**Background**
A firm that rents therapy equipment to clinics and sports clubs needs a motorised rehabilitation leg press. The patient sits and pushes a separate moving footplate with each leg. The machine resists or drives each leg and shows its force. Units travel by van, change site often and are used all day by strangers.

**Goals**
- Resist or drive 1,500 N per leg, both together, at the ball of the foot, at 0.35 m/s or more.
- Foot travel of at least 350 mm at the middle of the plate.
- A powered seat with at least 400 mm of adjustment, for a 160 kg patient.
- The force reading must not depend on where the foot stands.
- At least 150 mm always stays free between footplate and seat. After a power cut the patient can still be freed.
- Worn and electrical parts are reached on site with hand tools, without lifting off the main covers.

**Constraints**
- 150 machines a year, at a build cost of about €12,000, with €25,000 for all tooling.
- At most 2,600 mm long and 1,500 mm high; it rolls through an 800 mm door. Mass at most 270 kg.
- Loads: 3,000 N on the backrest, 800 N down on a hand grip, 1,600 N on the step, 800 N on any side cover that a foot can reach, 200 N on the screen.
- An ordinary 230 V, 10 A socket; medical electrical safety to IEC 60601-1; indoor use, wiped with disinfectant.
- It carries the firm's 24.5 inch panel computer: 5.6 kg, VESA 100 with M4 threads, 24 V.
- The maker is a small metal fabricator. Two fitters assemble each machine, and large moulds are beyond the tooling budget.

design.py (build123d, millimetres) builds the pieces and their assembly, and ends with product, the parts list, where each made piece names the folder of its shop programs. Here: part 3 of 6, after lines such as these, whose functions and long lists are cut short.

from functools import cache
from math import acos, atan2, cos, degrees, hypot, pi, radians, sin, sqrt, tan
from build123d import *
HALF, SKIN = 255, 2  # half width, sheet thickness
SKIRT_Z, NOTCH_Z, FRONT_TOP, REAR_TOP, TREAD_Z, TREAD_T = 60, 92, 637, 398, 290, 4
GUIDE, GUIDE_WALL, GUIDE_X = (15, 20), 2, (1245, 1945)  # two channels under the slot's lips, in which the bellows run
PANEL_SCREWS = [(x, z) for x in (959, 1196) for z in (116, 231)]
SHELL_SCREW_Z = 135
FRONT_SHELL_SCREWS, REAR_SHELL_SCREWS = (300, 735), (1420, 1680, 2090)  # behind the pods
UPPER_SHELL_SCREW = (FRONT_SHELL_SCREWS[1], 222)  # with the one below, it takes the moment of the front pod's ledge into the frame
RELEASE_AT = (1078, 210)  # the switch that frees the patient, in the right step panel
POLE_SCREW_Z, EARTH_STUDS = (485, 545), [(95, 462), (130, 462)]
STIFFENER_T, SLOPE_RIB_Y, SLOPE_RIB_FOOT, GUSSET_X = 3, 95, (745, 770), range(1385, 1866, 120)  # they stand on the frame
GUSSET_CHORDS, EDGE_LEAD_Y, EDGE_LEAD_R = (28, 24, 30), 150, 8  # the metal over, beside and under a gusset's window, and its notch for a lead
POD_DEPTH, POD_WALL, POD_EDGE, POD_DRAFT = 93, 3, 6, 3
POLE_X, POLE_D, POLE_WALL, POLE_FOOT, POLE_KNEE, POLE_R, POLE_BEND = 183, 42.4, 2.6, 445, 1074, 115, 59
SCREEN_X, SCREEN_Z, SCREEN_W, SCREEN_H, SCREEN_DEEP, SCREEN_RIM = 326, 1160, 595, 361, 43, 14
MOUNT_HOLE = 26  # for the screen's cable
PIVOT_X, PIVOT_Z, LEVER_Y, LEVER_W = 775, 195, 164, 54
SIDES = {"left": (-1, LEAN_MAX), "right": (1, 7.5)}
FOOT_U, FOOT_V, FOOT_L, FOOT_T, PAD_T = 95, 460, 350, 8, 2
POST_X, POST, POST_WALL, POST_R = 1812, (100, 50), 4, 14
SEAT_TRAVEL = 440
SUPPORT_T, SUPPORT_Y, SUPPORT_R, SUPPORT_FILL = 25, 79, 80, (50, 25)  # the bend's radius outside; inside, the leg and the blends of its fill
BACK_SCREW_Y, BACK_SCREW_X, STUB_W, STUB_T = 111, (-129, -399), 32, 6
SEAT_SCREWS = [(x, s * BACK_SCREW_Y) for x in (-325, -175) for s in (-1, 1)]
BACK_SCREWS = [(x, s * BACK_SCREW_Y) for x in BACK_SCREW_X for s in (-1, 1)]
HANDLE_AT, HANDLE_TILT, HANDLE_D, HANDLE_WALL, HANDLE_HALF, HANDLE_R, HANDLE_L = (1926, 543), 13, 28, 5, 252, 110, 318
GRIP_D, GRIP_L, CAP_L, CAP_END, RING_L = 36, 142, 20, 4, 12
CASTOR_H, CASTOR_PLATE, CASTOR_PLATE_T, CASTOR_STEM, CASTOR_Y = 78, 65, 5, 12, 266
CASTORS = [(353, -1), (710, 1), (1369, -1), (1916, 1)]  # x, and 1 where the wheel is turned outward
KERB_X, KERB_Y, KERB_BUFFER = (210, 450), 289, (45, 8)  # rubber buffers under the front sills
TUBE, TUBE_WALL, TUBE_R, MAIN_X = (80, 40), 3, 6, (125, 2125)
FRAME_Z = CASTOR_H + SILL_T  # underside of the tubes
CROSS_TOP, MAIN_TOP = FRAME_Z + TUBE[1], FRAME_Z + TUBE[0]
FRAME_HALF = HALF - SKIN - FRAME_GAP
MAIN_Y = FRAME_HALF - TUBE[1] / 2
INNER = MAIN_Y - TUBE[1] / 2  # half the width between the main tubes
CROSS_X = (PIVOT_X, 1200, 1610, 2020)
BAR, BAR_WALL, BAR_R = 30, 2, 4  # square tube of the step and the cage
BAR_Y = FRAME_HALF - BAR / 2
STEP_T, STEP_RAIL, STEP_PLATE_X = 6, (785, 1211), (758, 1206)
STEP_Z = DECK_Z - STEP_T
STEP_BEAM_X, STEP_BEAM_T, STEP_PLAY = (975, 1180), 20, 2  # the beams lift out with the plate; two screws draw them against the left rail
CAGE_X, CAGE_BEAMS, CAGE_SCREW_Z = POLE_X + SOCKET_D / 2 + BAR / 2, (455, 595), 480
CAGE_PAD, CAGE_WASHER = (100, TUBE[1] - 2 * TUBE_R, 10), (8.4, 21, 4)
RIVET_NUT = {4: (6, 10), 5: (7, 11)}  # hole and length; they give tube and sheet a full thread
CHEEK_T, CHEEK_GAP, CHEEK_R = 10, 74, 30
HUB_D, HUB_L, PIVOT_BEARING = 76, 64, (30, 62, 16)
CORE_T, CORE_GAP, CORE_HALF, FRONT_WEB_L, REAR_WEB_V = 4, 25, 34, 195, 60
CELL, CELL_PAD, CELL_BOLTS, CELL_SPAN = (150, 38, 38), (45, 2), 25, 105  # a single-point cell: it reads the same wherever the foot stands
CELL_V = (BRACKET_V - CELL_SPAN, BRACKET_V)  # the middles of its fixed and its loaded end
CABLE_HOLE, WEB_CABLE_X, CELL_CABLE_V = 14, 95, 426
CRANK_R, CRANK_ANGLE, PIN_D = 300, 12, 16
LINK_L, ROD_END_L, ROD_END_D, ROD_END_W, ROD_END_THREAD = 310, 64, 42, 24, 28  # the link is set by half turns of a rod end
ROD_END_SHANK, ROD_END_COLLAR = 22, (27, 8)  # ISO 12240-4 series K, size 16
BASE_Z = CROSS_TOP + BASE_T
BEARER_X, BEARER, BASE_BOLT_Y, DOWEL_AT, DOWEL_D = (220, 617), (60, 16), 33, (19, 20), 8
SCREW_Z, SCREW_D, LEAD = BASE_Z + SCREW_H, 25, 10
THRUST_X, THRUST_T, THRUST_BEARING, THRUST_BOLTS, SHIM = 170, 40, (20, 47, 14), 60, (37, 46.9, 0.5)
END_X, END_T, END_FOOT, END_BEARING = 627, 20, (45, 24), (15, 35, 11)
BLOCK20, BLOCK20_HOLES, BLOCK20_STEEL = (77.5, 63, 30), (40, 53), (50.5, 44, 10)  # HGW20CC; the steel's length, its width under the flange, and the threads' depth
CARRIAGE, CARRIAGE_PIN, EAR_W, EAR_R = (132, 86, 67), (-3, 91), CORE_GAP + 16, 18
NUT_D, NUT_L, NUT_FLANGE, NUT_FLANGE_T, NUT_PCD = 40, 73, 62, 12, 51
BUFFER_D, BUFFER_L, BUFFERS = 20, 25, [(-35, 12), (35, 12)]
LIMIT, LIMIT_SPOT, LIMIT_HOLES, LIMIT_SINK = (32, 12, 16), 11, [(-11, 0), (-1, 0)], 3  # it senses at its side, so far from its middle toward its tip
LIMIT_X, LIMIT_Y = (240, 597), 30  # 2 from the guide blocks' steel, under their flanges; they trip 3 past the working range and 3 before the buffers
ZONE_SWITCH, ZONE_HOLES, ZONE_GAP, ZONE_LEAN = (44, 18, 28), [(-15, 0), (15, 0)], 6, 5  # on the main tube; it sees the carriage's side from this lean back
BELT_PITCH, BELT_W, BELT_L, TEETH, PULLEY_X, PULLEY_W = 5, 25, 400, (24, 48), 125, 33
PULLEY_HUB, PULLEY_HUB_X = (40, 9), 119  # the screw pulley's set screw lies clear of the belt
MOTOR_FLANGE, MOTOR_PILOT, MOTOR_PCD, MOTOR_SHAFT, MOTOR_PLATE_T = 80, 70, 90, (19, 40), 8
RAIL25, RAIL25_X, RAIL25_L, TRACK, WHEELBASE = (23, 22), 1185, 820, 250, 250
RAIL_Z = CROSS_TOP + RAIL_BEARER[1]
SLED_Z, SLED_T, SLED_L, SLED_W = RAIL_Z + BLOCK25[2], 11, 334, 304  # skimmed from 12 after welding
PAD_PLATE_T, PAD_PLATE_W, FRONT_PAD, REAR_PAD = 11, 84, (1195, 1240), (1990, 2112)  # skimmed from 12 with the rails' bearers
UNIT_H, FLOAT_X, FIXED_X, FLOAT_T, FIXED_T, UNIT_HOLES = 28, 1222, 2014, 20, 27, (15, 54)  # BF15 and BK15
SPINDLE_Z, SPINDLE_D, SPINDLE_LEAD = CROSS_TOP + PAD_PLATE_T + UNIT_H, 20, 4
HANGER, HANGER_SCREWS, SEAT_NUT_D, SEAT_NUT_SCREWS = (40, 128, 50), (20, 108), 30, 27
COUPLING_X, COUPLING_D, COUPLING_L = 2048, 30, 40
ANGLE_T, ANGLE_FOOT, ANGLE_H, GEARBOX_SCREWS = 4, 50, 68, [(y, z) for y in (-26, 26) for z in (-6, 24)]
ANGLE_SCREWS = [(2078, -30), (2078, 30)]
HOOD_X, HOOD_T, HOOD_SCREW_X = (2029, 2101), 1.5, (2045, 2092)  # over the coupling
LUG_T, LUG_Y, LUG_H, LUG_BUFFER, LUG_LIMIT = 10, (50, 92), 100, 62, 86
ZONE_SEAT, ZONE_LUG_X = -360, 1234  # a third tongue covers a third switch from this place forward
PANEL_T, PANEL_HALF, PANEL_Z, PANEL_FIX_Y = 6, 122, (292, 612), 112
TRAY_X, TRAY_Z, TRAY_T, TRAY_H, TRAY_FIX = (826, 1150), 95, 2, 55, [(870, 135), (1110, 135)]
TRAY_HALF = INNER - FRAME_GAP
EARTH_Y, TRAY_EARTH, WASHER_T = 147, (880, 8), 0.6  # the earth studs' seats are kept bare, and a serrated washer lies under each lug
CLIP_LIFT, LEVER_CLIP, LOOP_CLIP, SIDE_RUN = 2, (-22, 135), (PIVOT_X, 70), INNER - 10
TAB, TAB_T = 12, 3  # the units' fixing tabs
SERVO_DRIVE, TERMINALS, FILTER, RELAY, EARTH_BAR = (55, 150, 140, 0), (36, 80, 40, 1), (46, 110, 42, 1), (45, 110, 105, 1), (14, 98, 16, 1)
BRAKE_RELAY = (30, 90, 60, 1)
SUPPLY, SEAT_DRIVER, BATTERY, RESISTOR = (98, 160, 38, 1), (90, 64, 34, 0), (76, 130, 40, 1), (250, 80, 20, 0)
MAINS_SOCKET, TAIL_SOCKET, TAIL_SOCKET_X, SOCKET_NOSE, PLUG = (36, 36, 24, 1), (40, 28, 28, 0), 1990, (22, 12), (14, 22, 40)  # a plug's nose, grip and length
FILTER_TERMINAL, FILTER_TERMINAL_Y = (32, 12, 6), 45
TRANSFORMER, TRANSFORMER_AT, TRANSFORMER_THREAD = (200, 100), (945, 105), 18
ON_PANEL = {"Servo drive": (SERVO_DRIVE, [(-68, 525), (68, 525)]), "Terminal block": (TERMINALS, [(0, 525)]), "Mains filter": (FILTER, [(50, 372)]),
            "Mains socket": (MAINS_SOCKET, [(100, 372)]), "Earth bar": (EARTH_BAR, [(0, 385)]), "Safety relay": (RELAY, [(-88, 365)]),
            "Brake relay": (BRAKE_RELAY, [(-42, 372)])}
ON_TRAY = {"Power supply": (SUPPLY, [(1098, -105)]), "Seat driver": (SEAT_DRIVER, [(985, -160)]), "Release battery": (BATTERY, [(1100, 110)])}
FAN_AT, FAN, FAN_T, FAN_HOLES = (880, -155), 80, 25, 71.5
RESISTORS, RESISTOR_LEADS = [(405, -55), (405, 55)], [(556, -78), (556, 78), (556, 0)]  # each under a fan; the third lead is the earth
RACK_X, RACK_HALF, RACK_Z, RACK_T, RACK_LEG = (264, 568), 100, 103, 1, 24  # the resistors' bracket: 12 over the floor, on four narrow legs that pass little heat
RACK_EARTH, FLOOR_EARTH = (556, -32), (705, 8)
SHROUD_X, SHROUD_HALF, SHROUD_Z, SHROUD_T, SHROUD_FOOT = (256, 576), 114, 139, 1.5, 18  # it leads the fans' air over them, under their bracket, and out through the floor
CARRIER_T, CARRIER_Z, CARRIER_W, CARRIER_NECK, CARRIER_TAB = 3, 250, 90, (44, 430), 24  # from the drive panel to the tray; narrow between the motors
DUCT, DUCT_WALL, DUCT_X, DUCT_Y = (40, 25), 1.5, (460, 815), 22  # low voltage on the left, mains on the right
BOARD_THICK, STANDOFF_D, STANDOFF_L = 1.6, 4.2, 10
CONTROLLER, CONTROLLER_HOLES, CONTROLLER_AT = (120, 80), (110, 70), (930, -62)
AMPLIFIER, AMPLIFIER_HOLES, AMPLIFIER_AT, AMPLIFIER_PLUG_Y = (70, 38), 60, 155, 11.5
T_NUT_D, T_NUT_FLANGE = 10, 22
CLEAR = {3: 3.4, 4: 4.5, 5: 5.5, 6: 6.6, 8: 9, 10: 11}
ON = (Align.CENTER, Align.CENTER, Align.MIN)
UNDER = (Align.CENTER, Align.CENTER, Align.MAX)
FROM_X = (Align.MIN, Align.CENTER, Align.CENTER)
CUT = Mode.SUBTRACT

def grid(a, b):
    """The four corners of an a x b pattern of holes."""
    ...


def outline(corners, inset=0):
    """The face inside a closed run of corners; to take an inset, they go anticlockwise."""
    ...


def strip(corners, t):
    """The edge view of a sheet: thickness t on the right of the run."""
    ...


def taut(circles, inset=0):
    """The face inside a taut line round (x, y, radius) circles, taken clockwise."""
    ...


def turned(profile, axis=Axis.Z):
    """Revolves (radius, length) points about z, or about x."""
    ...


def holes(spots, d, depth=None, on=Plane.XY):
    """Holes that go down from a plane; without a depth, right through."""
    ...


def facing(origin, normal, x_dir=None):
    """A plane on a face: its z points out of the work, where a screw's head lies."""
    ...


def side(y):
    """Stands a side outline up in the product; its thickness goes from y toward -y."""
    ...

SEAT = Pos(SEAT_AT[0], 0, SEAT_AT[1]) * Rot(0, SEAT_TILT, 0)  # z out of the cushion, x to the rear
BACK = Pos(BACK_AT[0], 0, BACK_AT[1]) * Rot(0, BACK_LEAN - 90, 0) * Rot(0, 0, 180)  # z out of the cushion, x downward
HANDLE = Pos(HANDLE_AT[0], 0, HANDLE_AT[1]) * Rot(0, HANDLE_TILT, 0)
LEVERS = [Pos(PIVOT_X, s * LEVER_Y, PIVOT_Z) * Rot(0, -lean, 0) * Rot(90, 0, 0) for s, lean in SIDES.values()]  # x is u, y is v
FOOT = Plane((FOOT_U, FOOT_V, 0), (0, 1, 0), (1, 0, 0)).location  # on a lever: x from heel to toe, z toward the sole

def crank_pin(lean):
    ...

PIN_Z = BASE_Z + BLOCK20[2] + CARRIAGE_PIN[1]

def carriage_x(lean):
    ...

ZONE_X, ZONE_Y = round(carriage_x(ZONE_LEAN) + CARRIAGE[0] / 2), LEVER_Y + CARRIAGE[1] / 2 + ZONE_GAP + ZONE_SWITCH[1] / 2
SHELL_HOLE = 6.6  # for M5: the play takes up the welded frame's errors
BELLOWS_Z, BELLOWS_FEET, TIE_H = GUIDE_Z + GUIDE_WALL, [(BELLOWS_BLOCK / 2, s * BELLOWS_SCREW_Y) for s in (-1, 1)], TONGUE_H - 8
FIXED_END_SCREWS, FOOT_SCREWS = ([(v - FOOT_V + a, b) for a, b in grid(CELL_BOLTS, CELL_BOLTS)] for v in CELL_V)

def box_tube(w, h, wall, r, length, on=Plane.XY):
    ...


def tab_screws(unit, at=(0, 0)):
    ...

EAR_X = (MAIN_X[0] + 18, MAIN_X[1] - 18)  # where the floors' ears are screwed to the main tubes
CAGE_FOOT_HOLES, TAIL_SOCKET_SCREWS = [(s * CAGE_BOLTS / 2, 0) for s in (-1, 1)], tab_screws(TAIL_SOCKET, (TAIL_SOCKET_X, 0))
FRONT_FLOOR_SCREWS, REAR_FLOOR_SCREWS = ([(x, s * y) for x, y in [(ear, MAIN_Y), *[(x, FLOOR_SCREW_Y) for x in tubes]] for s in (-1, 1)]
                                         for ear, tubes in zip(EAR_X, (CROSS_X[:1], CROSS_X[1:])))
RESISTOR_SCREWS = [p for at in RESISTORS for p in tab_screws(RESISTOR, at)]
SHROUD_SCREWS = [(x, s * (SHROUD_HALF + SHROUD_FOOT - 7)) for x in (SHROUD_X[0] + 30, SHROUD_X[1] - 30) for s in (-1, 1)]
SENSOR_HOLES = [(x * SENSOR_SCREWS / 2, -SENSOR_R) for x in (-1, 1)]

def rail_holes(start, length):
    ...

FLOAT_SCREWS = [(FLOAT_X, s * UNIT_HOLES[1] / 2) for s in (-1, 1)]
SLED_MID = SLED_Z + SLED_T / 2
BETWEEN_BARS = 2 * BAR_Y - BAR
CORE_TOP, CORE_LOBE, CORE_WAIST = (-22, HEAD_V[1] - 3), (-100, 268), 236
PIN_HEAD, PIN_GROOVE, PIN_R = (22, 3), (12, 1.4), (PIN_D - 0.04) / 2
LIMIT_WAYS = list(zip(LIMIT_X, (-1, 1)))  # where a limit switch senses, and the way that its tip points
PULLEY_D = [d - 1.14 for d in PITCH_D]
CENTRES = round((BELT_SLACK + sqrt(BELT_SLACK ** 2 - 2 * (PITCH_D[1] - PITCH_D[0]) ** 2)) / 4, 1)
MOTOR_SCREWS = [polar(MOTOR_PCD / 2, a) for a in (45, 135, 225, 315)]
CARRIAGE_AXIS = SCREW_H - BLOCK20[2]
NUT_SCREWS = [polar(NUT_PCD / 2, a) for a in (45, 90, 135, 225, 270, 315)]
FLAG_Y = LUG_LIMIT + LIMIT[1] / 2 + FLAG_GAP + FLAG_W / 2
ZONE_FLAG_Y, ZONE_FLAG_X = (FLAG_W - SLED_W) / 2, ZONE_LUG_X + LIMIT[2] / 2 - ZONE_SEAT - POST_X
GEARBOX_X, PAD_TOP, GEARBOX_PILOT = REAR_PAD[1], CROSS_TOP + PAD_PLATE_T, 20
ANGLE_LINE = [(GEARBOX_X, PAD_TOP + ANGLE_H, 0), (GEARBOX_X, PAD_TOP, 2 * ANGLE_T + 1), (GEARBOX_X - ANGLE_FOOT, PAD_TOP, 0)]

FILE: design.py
def make_gearmotor_bracket():
    face = Plane.YZ.offset(GEARBOX_X + 1)
    with BuildPart() as angle:
        with BuildSketch(Plane.XZ):
            add(strip(ANGLE_LINE, ANGLE_T))
        extrude(amount=PAD_PLATE_W / 2, both=True)
        holes([(0, SPINDLE_Z)], GEARBOX_PILOT + 0.4, 2 * ANGLE_T, face)
        holes([(y, SPINDLE_Z + z) for y, z in GEARBOX_SCREWS], CLEAR[5], 2 * ANGLE_T, face)
        holes(ANGLE_SCREWS, CLEAR[6], on=Plane.XY.offset(PAD_TOP))
    return angle.part


HOOD_TOP, HOOD_SCREWS = SPINDLE_Z + COUPLING_D / 2 + 3, [(x, CROSS_TOP + PAD_PLATE_T / 2) for x in HOOD_SCREW_X]
HOOD_LINE = [(PAD_PLATE_W / 2, CROSS_TOP + 0.5, 0), (PAD_PLATE_W / 2, HOOD_TOP, 2), (-PAD_PLATE_W / 2, HOOD_TOP, 2), (-PAD_PLATE_W / 2, CROSS_TOP + 0.5, 0)]


def make_coupling_guard():
    with BuildPart() as hood:
        with BuildSketch(Plane.YZ.offset(HOOD_X[0])):
            add(strip(HOOD_LINE, HOOD_T))
        extrude(amount=HOOD_X[1] - HOOD_X[0])
        holes(HOOD_SCREWS, CLEAR[4], on=Plane.XZ)
    return hood.part


STUB_ROOT = BACK_SCREW_Y - SUPPORT_Y - SUPPORT_T / 2


def make_back_stub():
    """A lug on a back support's side, for a cushion's screw; x points outward."""
    with BuildPart() as stub:
        with BuildSketch():
            add(outline([(-STUB_ROOT, -STUB_W / 2, 0), (STUB_W / 2, -STUB_W / 2, 10), (STUB_W / 2, STUB_W / 2, 10), (-STUB_ROOT, STUB_W / 2, 0)]))
        extrude(amount=STUB_T)
        holes([(0, 0)], CLEAR[8])
    return stub.part


# ================================================================ electrics: panels and boards
PANEL_UNIT_SCREWS = [p for unit, places in ON_PANEL.values() for at in places for p in tab_screws(unit, at)]
TRAY_UNIT_SCREWS = [p for unit, places in ON_TRAY.values() for at in places for p in tab_screws(unit, at)]
PANEL_FIX = [(s * PANEL_FIX_Y, z) for z in CAGE_BEAMS for s in (-1, 1)]
FAN_SCREWS, SHROUD_FAN_SCREWS = ([(a + x, b + y) for a, b in fans for x, y in grid(FAN_HOLES, FAN_HOLES)] for fans in ([FAN_AT], RESISTORS))
CONTROLLER_SCREWS = [(CONTROLLER_AT[0] + x, CONTROLLER_AT[1] + y) for x, y in grid(*CONTROLLER_HOLES)]
PANEL_X, TRAY_TOP = CAGE_X + BAR / 2 + PANEL_T, TRAY_Z + TRAY_T
CARRIER_LEG = TRAY_X[0] + 2 + CARRIER_T
CARRIER_PANEL_SCREWS, CARRIER_TRAY_SCREWS = [(s * 12, PANEL_Z[0] + CARRIER_TAB - 10) for s in (-1, 1)], [(CARRIER_LEG + CARRIER_TAB - 10, s * 30) for s in (-1, 1)]


def make_drive_panel():
    with BuildPart() as panel:
        with BuildSketch():
            with Locations((0, sum(PANEL_Z) / 2)):
                RectangleRounded(2 * PANEL_HALF, PANEL_Z[1] - PANEL_Z[0], 6)
        extrude(amount=PANEL_T)
        holes(PANEL_FIX, CLEAR[5])
        holes(PANEL_UNIT_SCREWS + CARRIER_PANEL_SCREWS, 4)
        holes(ON_PANEL["Mains socket"][1], SOCKET_NOSE[0] + 2)
    return panel.part


FAN_SLOTS, FAN_SLOT_W = [(FAN_AT[1] + y, round(2 * sqrt((FAN / 2 - 2) ** 2 - y * y))) for y in range(-30, 31, 10)], 6  # the fan's inlet
TRAY_HOLES = [(TRAY_UNIT_SCREWS + FAN_SCREWS + CARRIER_TRAY_SCREWS, RIVET_NUT[4][0]), ([TRAY_EARTH], RIVET_NUT[5][0]), ([TRANSFORMER_AT], CLEAR[8])]
TRAY_LINE = [(TRAY_HALF, TRAY_Z + TRAY_H, 0), (TRAY_HALF, TRAY_Z, 2 * TRAY_T), (-TRAY_HALF, TRAY_Z, 2 * TRAY_T), (-TRAY_HALF, TRAY_Z + TRAY_H, 0)]


def make_electrics_tray():
    with BuildPart() as tray:
        with BuildSketch(Plane.YZ.offset(TRAY_X[0])):
            add(strip(TRAY_LINE, TRAY_T))
        extrude(amount=TRAY_X[1] - TRAY_X[0])
        holes(TRAY_FIX, SHELL_HOLE, on=Plane.XZ)
        for spots, d in TRAY_HOLES:
            holes(spots, d)
        holes(CONTROLLER_SCREWS, STANDOFF_D)
        with BuildSketch(Plane.XY.offset(TRAY_Z)):
            for y, length in FAN_SLOTS:
                with Locations((FAN_AT[0], y)):
                    SlotOverall(length, FAN_SLOT_W)
        extrude(amount=TRAY_T, mode=CUT)
    return tray.part

RACK_UNDER, RACK_TOE, RACK_LEGS = RACK_Z - RACK_T, SHROUD_HALF + SHROUD_FOOT, [x for x, _ in SHROUD_SCREWS[::2]]
RACK_LINE = [(RACK_TOE, FRAME_Z, 0), (RACK_HALF, FRAME_Z, 2 * RACK_T), (RACK_HALF, RACK_UNDER, RACK_T),
             (-RACK_HALF, RACK_UNDER, RACK_T), (-RACK_HALF, FRAME_Z, 2 * RACK_T), (-RACK_TOE, FRAME_Z, 0)]
RACK_W, RACK_HOLES = 2 * (RACK_HALF - 3 * RACK_T), [(RESISTOR_SCREWS, RIVET_NUT[4][0]), ([RACK_EARTH], RIVET_NUT[5][0])]


def make_resistor_bracket():
    """Earthed; it holds the resistors clear of the floor, and shields it from their heat. Its feet lie under the shroud's."""
    with BuildPart() as rack:
        with Locations((sum(RACK_X) / 2, 0, RACK_Z)):
            Box(RACK_X[1] - RACK_X[0], RACK_W, RACK_T, align=UNDER)
        for x in RACK_LEGS:
            with BuildSketch(Plane.YZ.offset(x)):
                add(strip(RACK_LINE, RACK_T))
            extrude(amount=RACK_LEG / 2, both=True)
        holes(SHROUD_SCREWS, CLEAR[4], on=Plane.XY.offset(FRAME_Z))
        for spots, d in RACK_HOLES:
            holes(spots, d, on=Plane.XY.offset(RACK_Z))
    return rack.part


SHROUD_UNDER, SHROUD_SOLE = SHROUD_Z - SHROUD_T, FRAME_Z + RACK_T
SHROUD_LINE = [(SHROUD_HALF + SHROUD_FOOT, SHROUD_SOLE, 0), (SHROUD_HALF, SHROUD_SOLE, 2 * SHROUD_T), (SHROUD_HALF, SHROUD_UNDER, SHROUD_T),
               (-SHROUD_HALF, SHROUD_UNDER, SHROUD_T), (-SHROUD_HALF, SHROUD_SOLE, 2 * SHROUD_T), (-SHROUD_HALF - SHROUD_FOOT, SHROUD_SOLE, 0)]
SHROUD_ENDS = [(SHROUD_X[1], SHROUD_SOLE, 0), (SHROUD_X[1], SHROUD_UNDER, SHROUD_T), (SHROUD_X[0], SHROUD_UNDER, SHROUD_T), (SHROUD_X[0], SHROUD_SOLE, 0)]
SHROUD_L, SHROUD_END_W = SHROUD_X[1] - SHROUD_X[0] - 2 * SHROUD_T, 2 * (SHROUD_HALF - 2 * SHROUD_T)
SHROUD_HOLES = [(RESISTORS, FAN - 4), (SHROUD_FAN_SCREWS, RIVET_NUT[4][0]), (RESISTOR_LEADS, CABLE_HOLE)]


def make_resistor_shroud():
    with BuildPart() as shroud:
        with BuildSketch(Plane.YZ.offset(sum(SHROUD_X) / 2)):
            add(strip(SHROUD_LINE, SHROUD_T))
        extrude(amount=SHROUD_L / 2, both=True)
        with BuildSketch(Plane.XZ):
            add(strip(SHROUD_ENDS, SHROUD_T))
        extrude(amount=SHROUD_END_W / 2, both=True)
        holes(SHROUD_SCREWS, CLEAR[4], on=Plane.XY.offset(FRAME_Z))
        for spots, d in SHROUD_HOLES:
            holes(spots, d, on=Plane.XY.offset(SHROUD_Z))
    return shroud.part


CARRIER_LINE = [(PANEL_X + CARRIER_T, PANEL_Z[0] + CARRIER_TAB, 0), (PANEL_X + CARRIER_T, CARRIER_Z, CARRIER_T), (CARRIER_LEG, CARRIER_Z, 2 * CARRIER_T),
                (CARRIER_LEG, TRAY_TOP + CARRIER_T, CARRIER_T), (CARRIER_LEG + CARRIER_TAB, TRAY_TOP + CARRIER_T, 0)]


def make_duct_carrier():
    with BuildPart() as carrier:
        with BuildSketch(Plane.XZ):
            add(strip(CARRIER_LINE, CARRIER_T))
        extrude(amount=CARRIER_W / 2, both=True)
        with Locations(*[(0, s * (CARRIER_NECK[0] + CARRIER_W) / 2, CARRIER_Z) for s in (-1, 1)]):
            Box(CARRIER_NECK[1], CARRIER_W, CARRIER_Z, align=FROM_X, mode=CUT)
        holes(CARRIER_PANEL_SCREWS, CLEAR[4], 2 * CARRIER_T, Plane.YZ.offset(PANEL_X + CARRIER_T))
        holes(CARRIER_TRAY_SCREWS, CLEAR[4], 2 * CARRIER_T, Plane.XY.offset(TRAY_TOP + CARRIER_T))
    return carrier.part


def bare_board(size, screws):
    with BuildPart() as board:
        with BuildSketch():
            Rectangle(*size)
        extrude(amount=BOARD_THICK)
        holes(screws, 3.2)
    return board.part


def make_controller_board():
    return bare_board(CONTROLLER, grid(*CONTROLLER_HOLES))


def make_amplifier_board():
    return bare_board(AMPLIFIER, [(s * AMPLIFIER_HOLES / 2, 0) for s in (-1, 1)])


# ================================================================ bought: bearings, screws and guides
def ring(bore, outside, width):
    with BuildPart() as part:
        Cylinder(outside / 2, width, align=ON)
        Hole(bore / 2)
    return part.part


def race(bearing):
    return bearing[0] + 0.32 * (bearing[1] - bearing[0])


def inner_ring(bearing):
    return ring(bearing[0], race(bearing), bearing[2])


def outer_ring(bearing):
    """With the balls and seals, which stand back from its faces."""
    r, mid, out, w = race(bearing) / 2 + 0.03, bearing[1] / 2 - 0.17 * (bearing[1] - bearing[0]) / 2 - 1, bearing[1] / 2, bearing[2]
    with BuildPart() as part:
        turned([(r, 0.6), (mid, 0.6), (mid, 0), (out, 0), (out, w), (mid, w), (mid, w - 0.6), (r, w - 0.6)])
    return part.part


SCREW_LOCK, PIVOT_LOCK, SEAT_LOCK = (20, 32, 9.6), (25, 38, 10.5), (15, 24, 7.6)  # GUK nuts with a nylon ring: thread, outside, width


def lock_nut(thread, outside, width):
    with BuildPart() as nut:
        with BuildSketch():
            Circle(outside / 2)
            Circle(thread / 2, mode=CUT)
            with PolarLocations(outside / 2, 4):
                Rectangle(4, 4, mode=CUT)
        extrude(amount=width)
    return nut.part


def rail(size, start, length, d, sink):
    w, h = size
    with BuildPart() as part:
        with BuildSketch(Plane.YZ.offset(start)):
            add(rail_section(w, h))
        extrude(amount=length)
        holes(rail_holes(start, length), d + 1)
        holes(rail_holes(start, length), 1.6 * d + 1.5, sink, Plane.XY.offset(h))
    return part.part


def rail_section(w, h, play=0):
    half = [(w / 2, 0), (w / 2, 0.3 * h), (w / 2 - 2.5, 0.42 * h), (w / 2 - 2.5, 0.6 * h), (w / 2, 0.72 * h), (w / 2, h)]
    return outline([*[(y, z, 0) for y, z in half], *[(-y, z, 0) for y, z in half[::-1]]], -play)


def guide_block(size, steel, rail_size, pattern):
    """With its end caps and wipers; z = 0 is the rail's foot."""
    (length, w, h), (steel_l, body_w, thread) = size, steel
    with BuildPart() as block:
        with Locations((0, 0, h)):
            Box(steel_l, body_w, h - 5, align=UNDER)
            Box(steel_l, w, thread, align=UNDER)
        with Locations((0, 0, h - 1)):
            Box(length, body_w - 2, h - 6, align=UNDER)
        with BuildSketch(Plane.YZ):
            add(rail_section(*rail_size, 0.04))
        extrude(amount=length, both=True, mode=CUT)
        holes(grid(*pattern), 6, thread, Plane.XY.offset(h))
    return block.part


RAIL20_SINK, RAIL25_SINK = 8.5, 9
KEY, KEY_X = (22, 5), PULLEY_X + PULLEY_W / 2
PULLEY_SEAT, JOURNAL_X = 17, (THRUST_X + 2 * THRUST_BEARING[2], END_X + 2)


def make_ball_screw():
    with BuildPart() as screw:
        a, b, c, tail = PULLEY_SEAT / 2, THRUST_BEARING[0] / 2, END_BEARING[0] / 2, JOURNAL_X[1] + END_BEARING[2] + 2
        turned([(0, PULLEY_HUB_X), (a - 0.5, PULLEY_HUB_X), (a, PULLEY_HUB_X + 0.5), (a, PULLEY_X + PULLEY_W), (b, PULLEY_X + PULLEY_W), (b, JOURNAL_X[0]), (SCREW_D / 2, JOURNAL_X[0]),
                (SCREW_D / 2, JOURNAL_X[1] - 3), (c + 2, JOURNAL_X[1]), (c, JOURNAL_X[1]), (c, tail - 0.5), (c - 0.5, tail), (0, tail)], Axis.X)
        with BuildSketch(Plane.XY.offset(a - 3)):
            with Locations((KEY_X, 0)):
                SlotOverall(*KEY)
        extrude(amount=KEY[1], mode=CUT)
    return screw.part


def make_key():
    with BuildPart() as key:
        with BuildSketch():
            SlotOverall(*KEY)
        extrude(amount=KEY[1])
    return key.part


def flanged_nut(bore, body, length, flange, flange_t, across, screws, d):
    """The flange's face is at z = 0, and the body above it."""
    with BuildPart() as nut:
        with BuildSketch():
            Circle(flange / 2)
            Rectangle(across, 2 * flange, mode=Mode.INTERSECT)
        extrude(amount=-flange_t)
        Cylinder(body / 2 - 0.01, length, align=ON)
        Hole(bore / 2 + 0.03)
        holes(screws, CLEAR[d])
    return nut.part


def make_ball_nut():
    return flanged_nut(SCREW_D, NUT_D, NUT_L, NUT_FLANGE, NUT_FLANGE_T, 48, NUT_SCREWS, 6)


PULLEY_GRUB_Z = (PULLEY_W / 2, PULLEY_HUB_X - PULLEY_X + PULLEY_HUB[1] / 2)


def pulley(teeth, d, bore, key, flanges):
    """HTD 5M, with flanges or with a hub; its keyway is at +y and its set screw at -y."""
    front = 0 if flanges else PULLEY_HUB_X - PULLEY_X + PULLEY_HUB[1]
    with BuildPart() as wheel:
        with BuildSketch(Plane.XY.offset(front)):
            Circle(d / 2)
            with PolarLocations(d / 2 - 0.6, teeth):
                Circle(1.55, mode=CUT)
        extrude(amount=PULLEY_W - front)
        if flanges:
            with Locations((0, 0, 0), (0, 0, PULLEY_W - 2)):
                Cylinder(d / 2 + 4, 2, align=ON)
        else:
            with Locations((0, 0, front)):
                Cylinder(PULLEY_HUB[0] / 2, PULLEY_HUB[1], align=UNDER)
        Hole(bore / 2)
        with Locations((0, bore / 2 + key / 2 - 0.2 - key, 0)):
            Box(key, 2 * key, 2 * PULLEY_W, mode=CUT)
        holes([(0, PULLEY_GRUB_Z[not flanges])], 5, d / 2, Plane.XZ.offset(d / 2))
    return wheel.part


def make_motor_pulley():
    return pulley(TEETH[0], PULLEY_D[0], MOTOR_SHAFT[0], 6, True)


def make_screw_pulley():
    return pulley(TEETH[1], PULLEY_D[1], PULLEY_SEAT, KEY[1], False)


def make_belt():
    """Its back; the teeth lie in the pulleys' grooves."""
    wheels = [(0, 0, PULLEY_D[1] / 2), (CENTRES, 0, PULLEY_D[0] / 2)]
    with BuildPart() as belt:
        with BuildSketch():
            add(taut(wheels, -1.8))
            add(taut(wheels), mode=CUT)
        extrude(amount=BELT_W / 2, both=True)
    return belt.part


MOTOR_L, MOTOR_PLUGS = 190, (105, 172, 139)  # power, encoder and brake


def make_servo_motor():
    """Flange at z = 0, then windings, brake and encoder; the plugs stand at +y."""
    with BuildPart() as case:
        for z0, z1, w, corner in ((0, 12, MOTOR_FLANGE, 4), (12, 120, MOTOR_FLANGE, 16), (120, 158, MOTOR_FLANGE - 3, 16), (158, MOTOR_L, MOTOR_FLANGE - 10, 12)):
            with BuildSketch(Plane.XY.offset(z0)) as section:
                Rectangle(w, w)
                chamfer(section.vertices(), corner)
            extrude(amount=z1 - z0)
        Cylinder(MOTOR_PILOT / 2, 3, align=UNDER)
        with Locations(*[(0, MOTOR_FLANGE / 2, z) for z in MOTOR_PLUGS]):
            Box(26, 28, 22)
        holes(MOTOR_SCREWS, 6, 12, Plane.XY.offset(12))
        holes([(0, 0)], MOTOR_SHAFT[0] + 0.06, 63, Plane.XY.offset(60))
    return case.part


def make_servo_rotor():
    with BuildPart() as shaft:
        with Locations((0, 0, -MOTOR_SHAFT[1])):
            Cylinder(MOTOR_SHAFT[0] / 2, MOTOR_SHAFT[1] + 60, align=ON)
        with Locations((0, MOTOR_SHAFT[0] / 2 - 0.5, 14 - MOTOR_SHAFT[1])):
            Box(6, 6, 22)
    return shaft.part


BALL_D = 28


def make_rod_end():
    """Female, M16; the shank points along x."""
    with BuildPart() as eye:
        Cylinder(ROD_END_D / 2, 15)
        r, collar, at = ROD_END_SHANK / 2, ROD_END_COLLAR[0] / 2, ROD_END_L - ROD_END_COLLAR[1]
        turned([(0, 16), (7.5, 16), (r, 26), (r, at), (collar, at), (collar, ROD_END_L), (0, ROD_END_L)], Axis.X)
        Sphere(BALL_D / 2 + 0.03, rotation=(0, 0, 90), mode=CUT)
        holes([(0, 0)], PIN_D, ROD_END_THREAD, Plane.YZ.offset(ROD_END_L))
    return eye.part


def make_rod_end_ball():
    """With a spacer bush at each side."""
    with BuildPart() as ball:
        Sphere(BALL_D / 2)
        Box(BALL_D, BALL_D, ROD_END_W - 3, mode=Mode.INTERSECT)
        Cylinder(PIN_D / 2 + 2, ROD_END_W)
        Hole(PIN_D / 2)
    return ball.part


def make_buffer():
    with BuildPart() as buffer:
        r = BUFFER_D / 2
        turned([(0, -8), (3, -8), (3, 0), (r, 0), (r, BUFFER_L - 2), (r - 2, BUFFER_L), (0, BUFFER_L)])
    return buffer.part


def make_limit_switch():
    """Its tip is at +x. It is turned over to face the other way, so its holes are sunk from both faces."""
    with BuildPart() as switch:
        Box(*LIMIT, align=ON)
        holes(LIMIT_HOLES, CLEAR[3])
        holes(LIMIT_HOLES, 6, LIMIT_SINK, Plane.XY.offset(LIMIT[2]))
        holes(LIMIT_HOLES, 6, LIMIT_SINK, facing((0, 0, 0), (0, 0, -1)))
    return switch.part


def make_zone_switch():
    """It senses at its sides, between its screws."""
    with BuildPart() as switch:
        Box(*ZONE_SWITCH, align=ON)
        holes(ZONE_HOLES, CLEAR[4])
    return switch.part


CELL_H, CELL_GRIP, CELL_THREAD, CELL_WINDOW = CELL[2] + 2 * CELL_PAD[1], 31, 20, (50, 26)


def make_load_cell():
    """A parallel-beam cell, in the footplate's coordinates: it stands on a pad at its fixed end, and carries one at its loaded end."""
    fixed, loaded = (v - FOOT_V for v in CELL_V)
    with BuildPart() as cell:
        with Locations(((fixed + loaded) / 2, 0, CELL_PAD[1])):
            Box(*CELL, align=ON)
        with Locations((fixed, 0, 0), (loaded, 0, CELL_H - CELL_PAD[1])):
            Box(CELL_PAD[0], CELL[1], CELL_PAD[1], align=ON)
        with BuildSketch(Plane.XZ):
            with Locations(((fixed + loaded) / 2, CELL_H / 2)):
                SlotOverall(*CELL_WINDOW)
        extrude(amount=CELL[1], both=True, mode=CUT)
        holes(FIXED_END_SCREWS, CLEAR[8])
        holes(FIXED_END_SCREWS, 14, CELL_H - CELL_GRIP, Plane.XY.offset(CELL_H))
        holes(FOOT_SCREWS, 8, CELL_THREAD, Plane.XY.offset(CELL_H))
    return cell.part


MAGNET_RING, SENSOR = (HUB_D + 0.1, 84, 8), (32, 14, 14)


def make_angle_sensor():
    with BuildPart() as head:
        Box(*SENSOR, align=ON)
        holes([(x, 0) for x, _ in SENSOR_HOLES], 3, 10, facing((0, 0, 0), (0, 0, -1)))
    return head.part


SPINDLE_X = (FLOAT_X - FLOAT_T / 2, FLOAT_X + FLOAT_T / 2 + 1, FIXED_X - 16, FIXED_X + 26, COUPLING_X + 18)
JOURNAL_D, COUPLING_BORE, SEAT_NUT_FLANGE_T, FLAT_AT = 15, 12, 10, 5


def make_seat_screw():
    a, b, c, d, e = SPINDLE_X
    j, r, end = JOURNAL_D / 2, SPINDLE_D / 2, COUPLING_BORE / 2
    with BuildPart() as screw:
        turned([(0, a), (j - 0.5, a), (j, a + 0.5), (j, b), (r, b), (r, c), (j, c), (j, d), (end, d), (end, e - 0.5), (end - 0.5, e), (0, e)], Axis.X)
        with Locations((COUPLING_X, 0, FLAT_AT)):
            Box(COUPLING_L, COUPLING_BORE, COUPLING_BORE, align=(Align.MIN, Align.CENTER, Align.MIN), mode=CUT)
    return screw.part


def make_seat_nut():
    return flanged_nut(SPINDLE_D, SEAT_NUT_D, HANGER[0], 48, SEAT_NUT_FLANGE_T, 60, grid(SEAT_NUT_SCREWS, SEAT_NUT_SCREWS), 5)


UNIT_GRIP, UNIT_SLEEVE = 31, 22


def support_unit(t, screws):
    """Housing with its bearings; z is the screw's axis."""
    with BuildPart() as unit:
        with BuildSketch():
            add(outline([(-35, -UNIT_H, 0), (35, -UNIT_H, 0), (35, 10, 0), (20, 10, 0), (20, 20, 0), (-20, 20, 0), (-20, 10, 0), (-35, 10, 0)]))
            Circle(UNIT_SLEEVE / 2 + 0.03, mode=CUT)
        extrude(amount=t / 2, both=True)
        top = facing((0, 10, 0), (0, 1, 0))
        holes(screws, CLEAR[5], on=top)
        holes(screws, 9.5, UNIT_H + 10 - UNIT_GRIP, top)
    return unit.part


def make_fixed_support():
    return support_unit(FIXED_T, grid(*UNIT_HOLES[::-1]))


def make_fixed_sleeve():
    """The paired bearings' inner rings, with a collar at each end."""
    r, bore, length = UNIT_SLEEVE / 2, JOURNAL_D / 2, 2 * (FIXED_X - SPINDLE_X[2])
    collar = (length - FIXED_T) / 2 - 0.03
    with BuildPart() as rings:
        turned([(bore, 0), (r + 2, 0), (r + 2, collar), (r, collar), (r, length - collar), (r + 2, length - collar), (r + 2, length), (bore, length)])
    return rings.part


def make_floating_support():
    return support_unit(FLOAT_T, [(y, 0) for _, y in FLOAT_SCREWS])


COUPLING_SCREWS = (8, COUPLING_L - 8)


def make_coupling():
    r, mid = COUPLING_D / 2, COUPLING_L / 2
    with BuildPart() as hubs:
        turned([(COUPLING_BORE / 2, 0), (r, 0), (r, mid - 5), (r - 1, mid - 5), (r - 1, mid + 5), (r, mid + 5), (r, COUPLING_L), (COUPLING_BORE / 2, COUPLING_L)])
        holes([(0, -z) for z in COUPLING_SCREWS], 5, r, facing((0, r, 0), (0, 1, 0)))
    return hubs.part


WORM_AXIS, WORM_END = (32, 26), 178


def make_gearmotor():
    """Worm box with its face at z = 0; the motor and its Hall encoder lie along x."""
    with BuildPart() as case:
        with BuildSketch():
            with Locations((0, 8)):
                RectangleRounded(76, 88, 12)
        extrude(amount=2 * WORM_AXIS[1])
        Cylinder(GEARBOX_PILOT / 2, 3, align=UNDER)
        for d, x1 in ((44, 50), (62, WORM_END - 18), (46, WORM_END)):
            with BuildSketch(Plane.YZ.offset(x1)):
                with Locations(WORM_AXIS):
                    Circle(d / 2)
            extrude(amount=-(110 if d > 50 else 20))
        holes(GEARBOX_SCREWS, 5, 12, Plane.XY.offset(12))
        holes([(0, 0)], COUPLING_BORE + 0.06, 33, Plane.XY.offset(30))
    return case.part


def make_gearmotor_shaft():
    with BuildPart() as shaft:
        with Locations((0, 0, 30)):
            Cylinder(COUPLING_BORE / 2, GEARBOX_X + 30 - COUPLING_X - COUPLING_L + 18, align=UNDER)
        with Locations((0, FLAT_AT, COUPLING_X + COUPLING_L - GEARBOX_X)):
            Box(COUPLING_BORE, COUPLING_BORE, COUPLING_L, align=(Align.CENTER, Align.MIN, Align.MAX), mode=CUT)
    return shaft.part


# ================================================================ bought: electrical units, the mounting face at z = 0
def unit_tabs(unit):
    size = [TAB + 2, TAB + 2]
    size[unit[3]] = unit[unit[3]] + 2 * TAB
    Box(*size, TAB_T, align=ON)
    holes(tab_screws(unit), CLEAR[4])


def boxed_unit(unit, sockets=(), ribs=0):
    """A case, with (x, y, width, height) sockets on its front and cooling slots in its sides."""
    w, h, deep, _ = unit
    with BuildPart() as case:
        Box(w, h, deep - 6 * bool(sockets), align=ON)
        for x, y, a, b in sockets:
            with Locations((x, y)):
                Box(a, b, deep, align=ON)
        if ribs:
            with Locations(*[(s * w / 2, 0, deep * (k + 1.5) / (ribs + 3)) for s in (-1, 1) for k in range(ribs)]):
                Box(6, h, deep / (ribs + 3) / 2, mode=CUT)
        unit_tabs(unit)
    return case.part


def make_servo_drive():
    return boxed_unit(SERVO_DRIVE, [(-13, 45, 14, 36), (-13, 0, 14, 24), (-13, -45, 14, 36), (13, 45, 16, 30), (13, 0, 16, 30), (13, -45, 16, 24)], 6)


def make_terminal_block():
    return boxed_unit(TERMINALS, [(0, y, 30, 9) for y in (-30, -15, 0, 15, 30)])


def make_mains_filter():
    return boxed_unit((*FILTER[:2], FILTER[2] - FILTER_TERMINAL[2], FILTER[3]))


def make_filter_terminal():
    with BuildPart() as block:
        Box(*FILTER_TERMINAL, align=UNDER)
    return block.part


def make_braking_resistor():
    return boxed_unit(RESISTOR)


def make_safety_relay():
    return boxed_unit(RELAY, [(0, y, 41, 14) for y in (-42, -14, 14, 42)])


def make_brake_relay():
    return boxed_unit(BRAKE_RELAY, [(0, y, 26, 14) for y in (-32, 0, 32)])


def make_power_supply():
    return boxed_unit(SUPPLY, [(0, y, 70, 14) for y in (-68, 68)], 2)


def make_seat_driver():
    return boxed_unit(SEAT_DRIVER, [(x, 0, 12, 54) for x in (-35, 35)], 2)


def make_release_battery():
    return boxed_unit(BATTERY, [(0, y, 56, 12) for y in (-54, 54)])


def make_earth_bar():
    return boxed_unit(EARTH_BAR, [(0, y, 10, 9) for y in range(-42, 43, 14)])


def make_mains_socket():
    """Its nose passes through the panel."""
    with BuildPart() as socket:
        add(boxed_unit(MAINS_SOCKET))
        Cylinder(SOCKET_NOSE[0] / 2, SOCKET_NOSE[1], align=UNDER)
        holes([(0, 0)], PLUG[0], PLUG[0], facing((0, 0, -SOCKET_NOSE[1]), (0, 0, -1)))
    return socket.part


def make_tail_socket():
    with BuildPart() as socket:
        add(boxed_unit(TAIL_SOCKET))
        holes([(0, 0)], PLUG[0], PLUG[0], Plane.XY.offset(TAIL_SOCKET[2]))
    return socket.part


def make_plug():
    """Its pins."""
    nose, grip, length = PLUG
    with BuildPart() as plug:
        turned([(0, 1 - nose), (nose / 2 - 1, 1 - nose), (nose / 2, 2 - nose), (nose / 2, 0), (grip / 2, 0), (grip / 2, length - 12), (nose / 2, length), (0, length)])
    return plug.part


def make_wiring_duct():
    """With its lid on."""
    with BuildPart() as duct:
        box_tube(*DUCT, DUCT_WALL, 2, DUCT_X[1] - DUCT_X[0])
    return duct.part


def make_transformer():
    """A toroid, with an M8 insert in its potted centre."""
    with BuildPart() as toroid:
        Cylinder(TRANSFORMER[0] / 2, TRANSFORMER[1], align=ON)
        fillet(toroid.edges().group_by(Axis.Z)[-1], 15)
        holes([(0, 0)], 50, 6, Plane.XY.offset(TRANSFORMER[1]))
        holes([(0, 0)], 8, TRANSFORMER_THREAD, facing((0, 0, 0), (0, 0, -1)))
    return toroid.part


def make_fan():
    with BuildPart() as frame:
        with BuildSketch():
            RectangleRounded(FAN, FAN, 4)
            Circle(FAN / 2 - 2, mode=CUT)
        extrude(amount=FAN_T)
        Box(FAN - 2, 4, 3, align=ON)
        Box(4, FAN - 2, 3, align=ON)
        Cylinder(15, 4, align=ON)
        Cylinder(2, 18, align=ON)
        holes(grid(FAN_HOLES, FAN_HOLES), CLEAR[4])
    return frame.part


def make_fan_rotor():
    with BuildPart() as rotor:
        with Locations((0, 0, 4)):
            Cylinder(15, FAN_T - 5, align=ON)
        with Locations(*[Rot(0, 0, k * 360 / 7) * Pos(24, 0, 14) * Rot(35, 0, 0) for k in range(7)]):
            Box(23, 18, 1.2)
        holes([(0, 0)], 4.06, 14, Plane.XY.offset(18))
    return rotor.part


def make_earth_lug():
    with BuildPart() as lug:
        Cylinder(5, 1, align=ON)
        Box(16, 5, 1, align=(Align.MIN, Align.CENTER, Align.MIN))
        with Locations((13, 0)):
            Box(8, 5, 5, align=ON)
        Hole(CLEAR[5] / 2)
    return lug.part


# ================================================================ bought: fasteners
KEY_AF = {"ISO4762": {3: 2.5, 4: 3, 5: 4, 6: 5, 8: 6, 10: 8}, "ISO7380": {3: 2, 4: 2.5, 5: 3, 6: 4, 8: 5}, "ISO10642": {4: 2.5, 8: 5}, "ISO4026": {5: 2.5}}
CAP_HEAD, BUTTON_HEAD = {3: 5.5, 4: 7, 5: 8.5, 6: 10, 8: 13, 10: 16}, {3: 5.7, 4: 7.6, 5: 9.5, 6: 10.5, 8: 14}


@cache
def screw(standard, d, length):
    r = d / 2
    if standard == "ISO4762":
        head = [(r, 0), (CAP_HEAD[d] / 2, 0), (CAP_HEAD[d] / 2, d)]
    elif standard == "ISO7380":
        head = [(r, 0), (BUTTON_HEAD[d] / 2, 0), (BUTTON_HEAD[d] / 2, 0.1 * d), (0.7 * d, 0.4 * d), (0.4 * d, 0.55 * d)]
    elif standard == "ISO10642":
        head = [(r, -0.62 * d), (1.12 * d, 0)]
    else:
        head = [(r, 0)]
    with BuildPart() as part:
        turned([(0, -length), (r - 0.1 * d, -length), (r, 0.1 * d - length), *head, (0, head[-1][1])])
        with BuildSketch(Plane.XY.offset(head[-1][1])):
            RegularPolygon(KEY_AF[standard][d] / 2, 6, major_radius=False)
        extrude(amount=-0.4 * d, mode=CUT)
    return part.part


def hex_nut(d, across, height, insert=0):
    with BuildPart() as nut:
        with BuildSketch():
            RegularPolygon(across / 2, 6, major_radius=False)
        extrude(amount=height)
        if insert:
            Cylinder(across / 2 - 0.5, height + insert, align=ON)
        Hole(d / 2)
    return nut.part


def make_dowel():
    r = DOWEL_D / 2
    with BuildPart() as pin:
        turned([(0, 0), (r - 0.8, 0), (r, 0.8), (r, 23.2), (r - 0.8, 24), (0, 24)])
    return pin.part


def make_pin_clip():
    with BuildPart() as clip:
        with BuildSketch():
            Circle(11.5)
            Circle(PIN_GROOVE[0] / 2, mode=CUT)
            Rectangle(12, 10.3, align=FROM_X[:2], mode=CUT)
        extrude(amount=1.3)
    return clip.part


def hex_spacer(d, across, length, stud):
    with BuildPart() as post:
        with BuildSketch():
            RegularPolygon(across / 2, 6, major_radius=False)
        extrude(amount=length)
        Cylinder(d / 2, stud, align=UNDER)
        holes([(0, 0)], d, 10, Plane.XY.offset(length))
    return post.part


def rivet_nut(d, head=0):
    """With a flush head, or a chamfered spacer head."""
    hole, length = RIVET_NUT[d]
    with BuildPart() as nut:
        Cylinder(hole / 2, length, align=UNDER)
        if head:
            Cone(hole / 2 + 2 + head, hole / 2 + 2, head, align=ON)
        Hole(d / 2)
    return nut.part


PLATE_BUSH, POLE_BUSH, LEVER_BUSH = (MOUNT_HOLE + 0.6, 30, 6, 8), (POLE_D - 2 * POLE_WALL + 0.6, 42, 12, 8), (CABLE_HOLE + 0.6, 18, 6, 5.5)  # squeezed into their holes


def cable_bush(d, flange, length, r):
    with BuildPart() as bush:
        turned([(r, -length), (d / 2 - 1, -length), (d / 2, 1 - length), (d / 2, 0), (flange / 2, 0), (flange / 2, 2), (r + 1, 2), (r, 1)])
    return bush.part


def cable_clip(d):
    """Self-adhesive base, and a tie round a cable that runs along x."""
    with BuildPart() as clip:
        Box(16, 16, 1.4, align=ON)
        with BuildSketch(Plane.YZ):
            with Locations((0, CLIP_LIFT + d / 2)):
                Circle(d / 2 + 1.2)
                Rectangle(d, CLIP_LIFT + d / 2, align=(Align.CENTER, Align.MAX))
                Circle(d / 2, mode=CUT)
        extrude(amount=2.5, both=True)
    return clip.part


def make_t_nut():
    with BuildPart() as nut:
        turned([(4, -10), (T_NUT_D / 2, -10), (T_NUT_D / 2, 0), (T_NUT_FLANGE / 2, 0), (T_NUT_FLANGE / 2, 1.5), (4, 1.5)])
    return nut.part


# ================================================================ where the copies stand; of a pair, the left one comes first
def on_x(x, y=0, z=0, way=1):
    """z along +x, or along -x; y up."""
    return Pos(x, y, z) * Plane.YZ.location * Rot(0, 90 - 90 * way, 0)


def on_y(x, y, z, way):
    """z along +y, or along -y; y up."""
    return Pos(x, y, z) * Rot(0, 0, 90 + 90 * way) * Rot(90, 0, 0)


def spread(places, spots, z=0):
    return [at * Pos(*s) * Pos(0, 0, z) for at in places for s in spots]


def each_of(places, *moves):
    return [at * move for at in places for move in moves]


def link_place(s, lean):
    x, z = crank_pin(lean)
    return side(s * LEVER_Y) * Pos(x, z) * Rot(0, 0, degrees(atan2(PIN_Z - z, carriage_x(lean) + CARRIAGE_PIN[0] - x)))


def ledge_place(line, s):
    """It falls outward with the pod's draft."""
    a, b = line
    return Pos((a.X + b.X) / 2, s * HALF, (a.Y + b.Y) / 2) * Rot(0, -degrees(atan2(b.Y - a.Y, b.X - a.X)), 0) * Rot(0, 0, 90 - 90 * s) * Rot(-POD_DRAFT, 0, 0)


def knee_place(line, x, s):
    a, b = line
    slope = (b.Y - a.Y) / (b.X - a.X)
    return on_x(x - s * STIFFENER_T / 2, s * HALF, a.Y + slope * (x - a.X) - abs(slope) * STIFFENER_T / 2, s)


HANDS, ORIGIN, FLIP = (-1, 1), [Pos()], Rot(180, 0, 0)
LINKS = [link_place(s, lean) for s, lean in SIDES.values()]
FEET, WALLS = [at * FOOT for at in LEVERS], [on_y(0, s * HALF, 0, s) for s in HANDS]
BASES = [Pos(0, s * LEVER_Y, BASE_Z) for s in HANDS]
SCREW_AXES = [on_x(0, s * LEVER_Y, SCREW_Z) for s in HANDS]
MOTORS = [on_x(THRUST_X, s * (LEVER_Y - CENTRES), SCREW_Z) for s in HANDS]
MOTOR_PLATES = [on_x(THRUST_X, s * LEVER_Y, SCREW_Z, -1) * Rot(0, 0, 90 - 90 * s) for s in HANDS]
CARRIAGES = [Pos(carriage_x(lean), s * LEVER_Y, BASE_Z + BLOCK20[2]) for s, lean in SIDES.values()]
NUTS = [at * on_x(-CARRIAGE[0] / 2, 0, CARRIAGE_AXIS) for at in CARRIAGES]
EARS = [at * side(0) * Pos(*CARRIAGE_PIN) for at in CARRIAGES]
WEB_WAY = (Vector(CORE_LOBE) - Vector(CORE_TOP)).normalized()
FRONT_WEB = Plane(CORE_TOP, WEB_WAY, WEB_WAY.cross(Vector(0, 0, 1))).location * Pos(16, 0, -CORE_T - 3)
WEBS = [at * FRONT_WEB for at in LEVERS]
REAR_WEB = Plane((CORE_HALF - CORE_T - 3, REAR_WEB_V), (0, 1, 0), (1, 0, 0)).location
SLED, HANGER_AT, GEARBOX = Pos(POST_X, 0, SLED_Z), on_x(POST_X - HANGER[0] / 2, 0, SPINDLE_Z), on_x(GEARBOX_X, 0, SPINDLE_Z)
RAILS = [Pos(0, s * TRACK / 2, RAIL_Z) for s in HANDS]
STOP_GAP = 5  # between the end of the seat's working range and a buffer
LUG_X = (POST_X - SEAT_TRAVEL - SLED_L / 2 - BUFFER_L - STOP_GAP, POST_X + SLED_L / 2 + BUFFER_L + STOP_GAP)
LUG_FACES = [(LUG_X[0], 1), (LUG_X[1], -1)]
SEAT_LIMITS = [on_x(x, LUG_LIMIT, SLED_MID, way) * Rot(0, 0, -90) * Pos(-LIMIT_SPOT, 0) for x, way in LUG_FACES]
SEAT_ZONE = on_x(ZONE_LUG_X, LUG_LIMIT + ZONE_FLAG_Y - FLAG_Y, SLED_MID) * Rot(0, 0, -90) * Pos(-LIMIT_SPOT, 0)
LEVER_ZONES = [Pos(ZONE_X, s * ZONE_Y, MAIN_TOP) for s in HANDS]
BELLOWS_ENDS = [Pos(x, 0, BELLOWS_Z) * Rot(0, 0, 180 * k) for k, x in enumerate(GUIDE_X)]

STUBS = [place * Pos(x, y, -STUB_T) * Rot(0, 0, 90 if y > 0 else -90) for place, spots in ((SEAT, SEAT_SCREWS), (BACK, BACK_SCREWS)) for x, y in spots]
LEVER_LIMITS = [Pos(x, s * (LEVER_Y - LIMIT_Y), BASE_Z) * Rot(0, 0, 90 - 90 * way) * Pos(-LIMIT_SPOT, 0) for s in HANDS for x, way in LIMIT_WAYS]
STOP_FACES = [on_x(x, s * LEVER_Y, SCREW_Z, way) for s in HANDS for x, way in ((THRUST_X + THRUST_T, 1), (END_X, -1))]
GRIPS = [HANDLE * Pos(-HANDLE_L - CAP_END, s * HANDLE_HALF) * Rot(0, -90, 0) * Pos(0, 0, -CAP_L) for s in HANDS]
CASTOR_PLACES = [Pos(x, s * CASTOR_Y) * Rot(0, 0, 90 - 90 * s * way) for x, way in CASTORS for s in HANDS]
PANEL, TRAY_FLOOR, SHROUD_TOP = on_x(PANEL_X), Pos(0, 0, TRAY_TOP), Pos(0, 0, SHROUD_Z)
BOARD = Pos(*CONTROLLER_AT, TRAY_Z + STANDOFF_L)
EARTHS = [on_x(CAGE_X + BAR / 2, EARTH_Y, CAGE_BEAMS[0]) * Rot(0, 0, -90), TRAY_FLOOR * Pos(*TRAY_EARTH), Pos(*RACK_EARTH, RACK_Z) * Rot(0, 0, 90),
          Pos(*FLOOR_EARTH, FRAME_Z) * Rot(0, 0, 180), *[on_y(x, HALF - SKIN, z, -1) * Rot(0, 0, -90) for x, z in EARTH_STUDS]]
RIVETED_EARTHS = len(EARTHS) - len(EARTH_STUDS)
CAGE_FEET, TAIL_SOCKET_AT = [Pos(CAGE_X, s * MAIN_Y, MAIN_TOP + CAGE_PAD[2]) for s in HANDS], Pos(0, -MAIN_Y, MAIN_TOP)
FANS, RELEASE = spread([TRAY_FLOOR], [FAN_AT]) + spread([SHROUD_TOP], RESISTORS), on_y(RELEASE_AT[0], HALF, RELEASE_AT[1], 1)
SCREEN = on_x(SCREEN_X, 0, SCREEN_Z)


def through_wall(y, spots):
    """Screw heads on the outer faces at +-y, for (x, z) spots."""
    return [on_y(x, s * y, z, s) for s in HANDS for x, z in spots]


def set_in(hosts, places):
    """Shares the places out evenly among the copies that hold them."""
    return [(hosts[k * len(hosts) // len(places)], at) for k, at in enumerate(places)]


MAINS, SHELL_SCREWS = ["Left main tube-1", "Right main tube-1"], [(x, SHELL_SCREW_Z) for x in FRONT_SHELL_SCREWS + REAR_SHELL_SCREWS]
TRAY_WALLS = [on_y(x, s * INNER, z, -s) for s in HANDS for x, z in TRAY_FIX]
RIVET_NUTS = {
    "Rivet nut": [*set_in(["Cage beam-1", "Cage beam-2"], spread([PANEL], PANEL_FIX, -PANEL_T)), *zip(("Cage beam-1", "Electrics tray-1", "Resistor bracket-1", "Front floor-1"), EARTHS),
                  *[("Pole-1", on_y(POLE_X, 0.3 - POLE_D / 2, z, -1)) for z in POLE_SCREW_Z]],
    "Small rivet nut": [*set_in(["Electrics tray-1"], spread([TRAY_FLOOR], TRAY_UNIT_SCREWS + FAN_SCREWS + CARRIER_TRAY_SCREWS)),
                        *set_in(["Resistor bracket-1"], spread(ORIGIN, RESISTOR_SCREWS, RACK_Z)), *set_in(["Front floor-1"], spread(ORIGIN, SHROUD_SCREWS, FRAME_Z)),
                        *set_in(["Resistor shroud-1"], spread([SHROUD_TOP], SHROUD_FAN_SCREWS)),
                        *set_in(MAINS[:1], spread([TAIL_SOCKET_AT], TAIL_SOCKET_SCREWS)), *set_in(MAINS, spread(LEVER_ZONES, ZONE_HOLES)),
                        *[(MAINS[y > 0] if x in EAR_X else f"Cross tube-{CROSS_X.index(x) + 1}", Pos(x, y, FRAME_Z) * FLIP) for x, y in FRONT_FLOOR_SCREWS + REAR_FLOOR_SCREWS]],
    "Spacer rivet nut": [*set_in(["Cage upright-1", "Cage upright-2"], through_wall(FRAME_HALF, [(CAGE_X, CAGE_SCREW_Z)])),
                         *set_in(["Side upright-1", "Side upright-2"], through_wall(FRAME_HALF, [UPPER_SHELL_SCREW])),
                         *set_in(MAINS, through_wall(FRAME_HALF, SHELL_SCREWS)), *set_in(MAINS, TRAY_WALLS)],
    "Small spacer rivet nut": [*set_in(MAINS, through_wall(FRAME_HALF, PANEL_SCREWS[::2])),
                               *set_in([f"Step upright-{n}" for n in (1, 2, 3, 4)], through_wall(FRAME_HALF, PANEL_SCREWS[1::2]))],
}
LEAD_Y, LEAD_CLIP_X, LEAD_RUN, EDGE_RUN = LEVER_Y - 37, (320, 510), SIDE_RUN - 18, (1262, -170)  # the thin leads: on the drives' bases, on the cross tubes, and under the rear housing's top
EDGE_CLIP_X = 1300
CLIPS = {  # what each is stuck to, and where
    "Cable clip": [*[(f"Cross tube-{k + 2}", Pos(x, s * SIDE_RUN, CROSS_TOP)) for k, x in enumerate((1206, *CROSS_X[2:])) for s in HANDS],
                   ("Rear side-1", on_y(2105, SKIN - HALF, 285, 1))],
    "Lever cable clip": [row for k, (s, lever) in enumerate(zip(HANDS, LEVERS)) for row in (
        (f"Lever cheek-{3 * k + 1}", lever * Pos(*LEVER_CLIP) * Rot(90 - 90 * s, 0, 90) * Pos(0, 0, CORE_GAP / 2 + CORE_T)), ("Cross tube-1", Pos(LOOP_CLIP[0], s * LOOP_CLIP[1], CROSS_TOP)))],
    "Lead clip": [*[(f"Drive base-{k + 1}", Pos(x, s * LEAD_Y, BASE_Z)) for k, s in enumerate(HANDS) for x in LEAD_CLIP_X],
                  *[(f"Cross tube-{k + 2}", Pos(x, LEAD_RUN, CROSS_TOP)) for k, x in enumerate((1220, *CROSS_X[2:]))],
                  *[row for k, s in enumerate(HANDS) for row in ((MAINS[k], Pos(380, s * BAR_Y, MAIN_TOP)), (f"Cage upright-{k + 1}", on_x(CAGE_X + BAR / 2, s * BAR_Y, 350) * Rot(0, 0, 90)))]],
    "Edge clip": [("Rear band-1", Pos(EDGE_CLIP_X, EDGE_RUN[1] + 50, REAR_TOP - SKIN) * Rot(180, 0, 90)),
                  *[("Rear band-1", Pos(x - GUSSET_X.step / 2, -EDGE_LEAD_Y, REAR_TOP - SKIN) * FLIP) for x in GUSSET_X[1:]]],
}

AT = {
    # frame
    "Left main tube": [Pos(0, -MAIN_Y, FRAME_Z + TUBE[0] / 2)],
    "Right main tube": [Pos(0, MAIN_Y, FRAME_Z + TUBE[0] / 2)],
    "Cross tube": [side(INNER) * Pos(x, FRAME_Z + TUBE[1] / 2) for x in CROSS_X],
    "Drive bearer": [Pos(x, 0, CROSS_TOP) * Rot(0, 0, 180 * k) for k, x in enumerate(BEARER_X)],
    "Front sill": [Pos(0, 0, FRAME_Z) * FLIP, Pos(0, 0, CASTOR_H)],
    "Rear sill": [Pos(0, 0, FRAME_Z) * FLIP, Pos(0, 0, CASTOR_H)],
    "Kerb buffer": [Pos(x, s * KERB_Y, CASTOR_H) for s in HANDS for x in KERB_X],
    "Pivot cheek": [on_y(PIVOT_X, s * (LEVER_Y + w * CHEEK_GAP / 2), PIVOT_Z, s * w) for s in HANDS for w in (1, -1)],
    "Rail bearer": RAILS,
    "Front screw pad": [Pos(0, 0, CROSS_TOP)],
    "Rear screw pad": [Pos(0, 0, CROSS_TOP)],
    "Stop lug": [on_x(LUG_X[0] - LUG_T), on_x(LUG_X[1]), on_x(ZONE_LUG_X - LUG_T, ZONE_FLAG_Y - FLAG_Y)],
    "Step upright": [Pos(x, s * BAR_Y, MAIN_TOP) * Rot(0, 0, 90 * s) for s in HANDS for x, _ in PANEL_SCREWS[::2]],
    "Side upright": [Pos(UPPER_SHELL_SCREW[0], s * BAR_Y, MAIN_TOP) * Rot(0, 0, 90 * s) for s in HANDS],
    "Step rail": [on_x(STEP_RAIL[0], s * BAR_Y, STEP_Z - BAR / 2) * Rot(0, 0, 90 - 90 * s) for s in HANDS],
    "Step beam": [on_y(x, -BETWEEN_BARS / 2, STEP_Z - BAR / 2, -1) for x in STEP_BEAM_X],
    "Cage pad": spread(CAGE_FEET, [(0, 0, -CAGE_PAD[2])]),
    "Cage foot": CAGE_FEET,
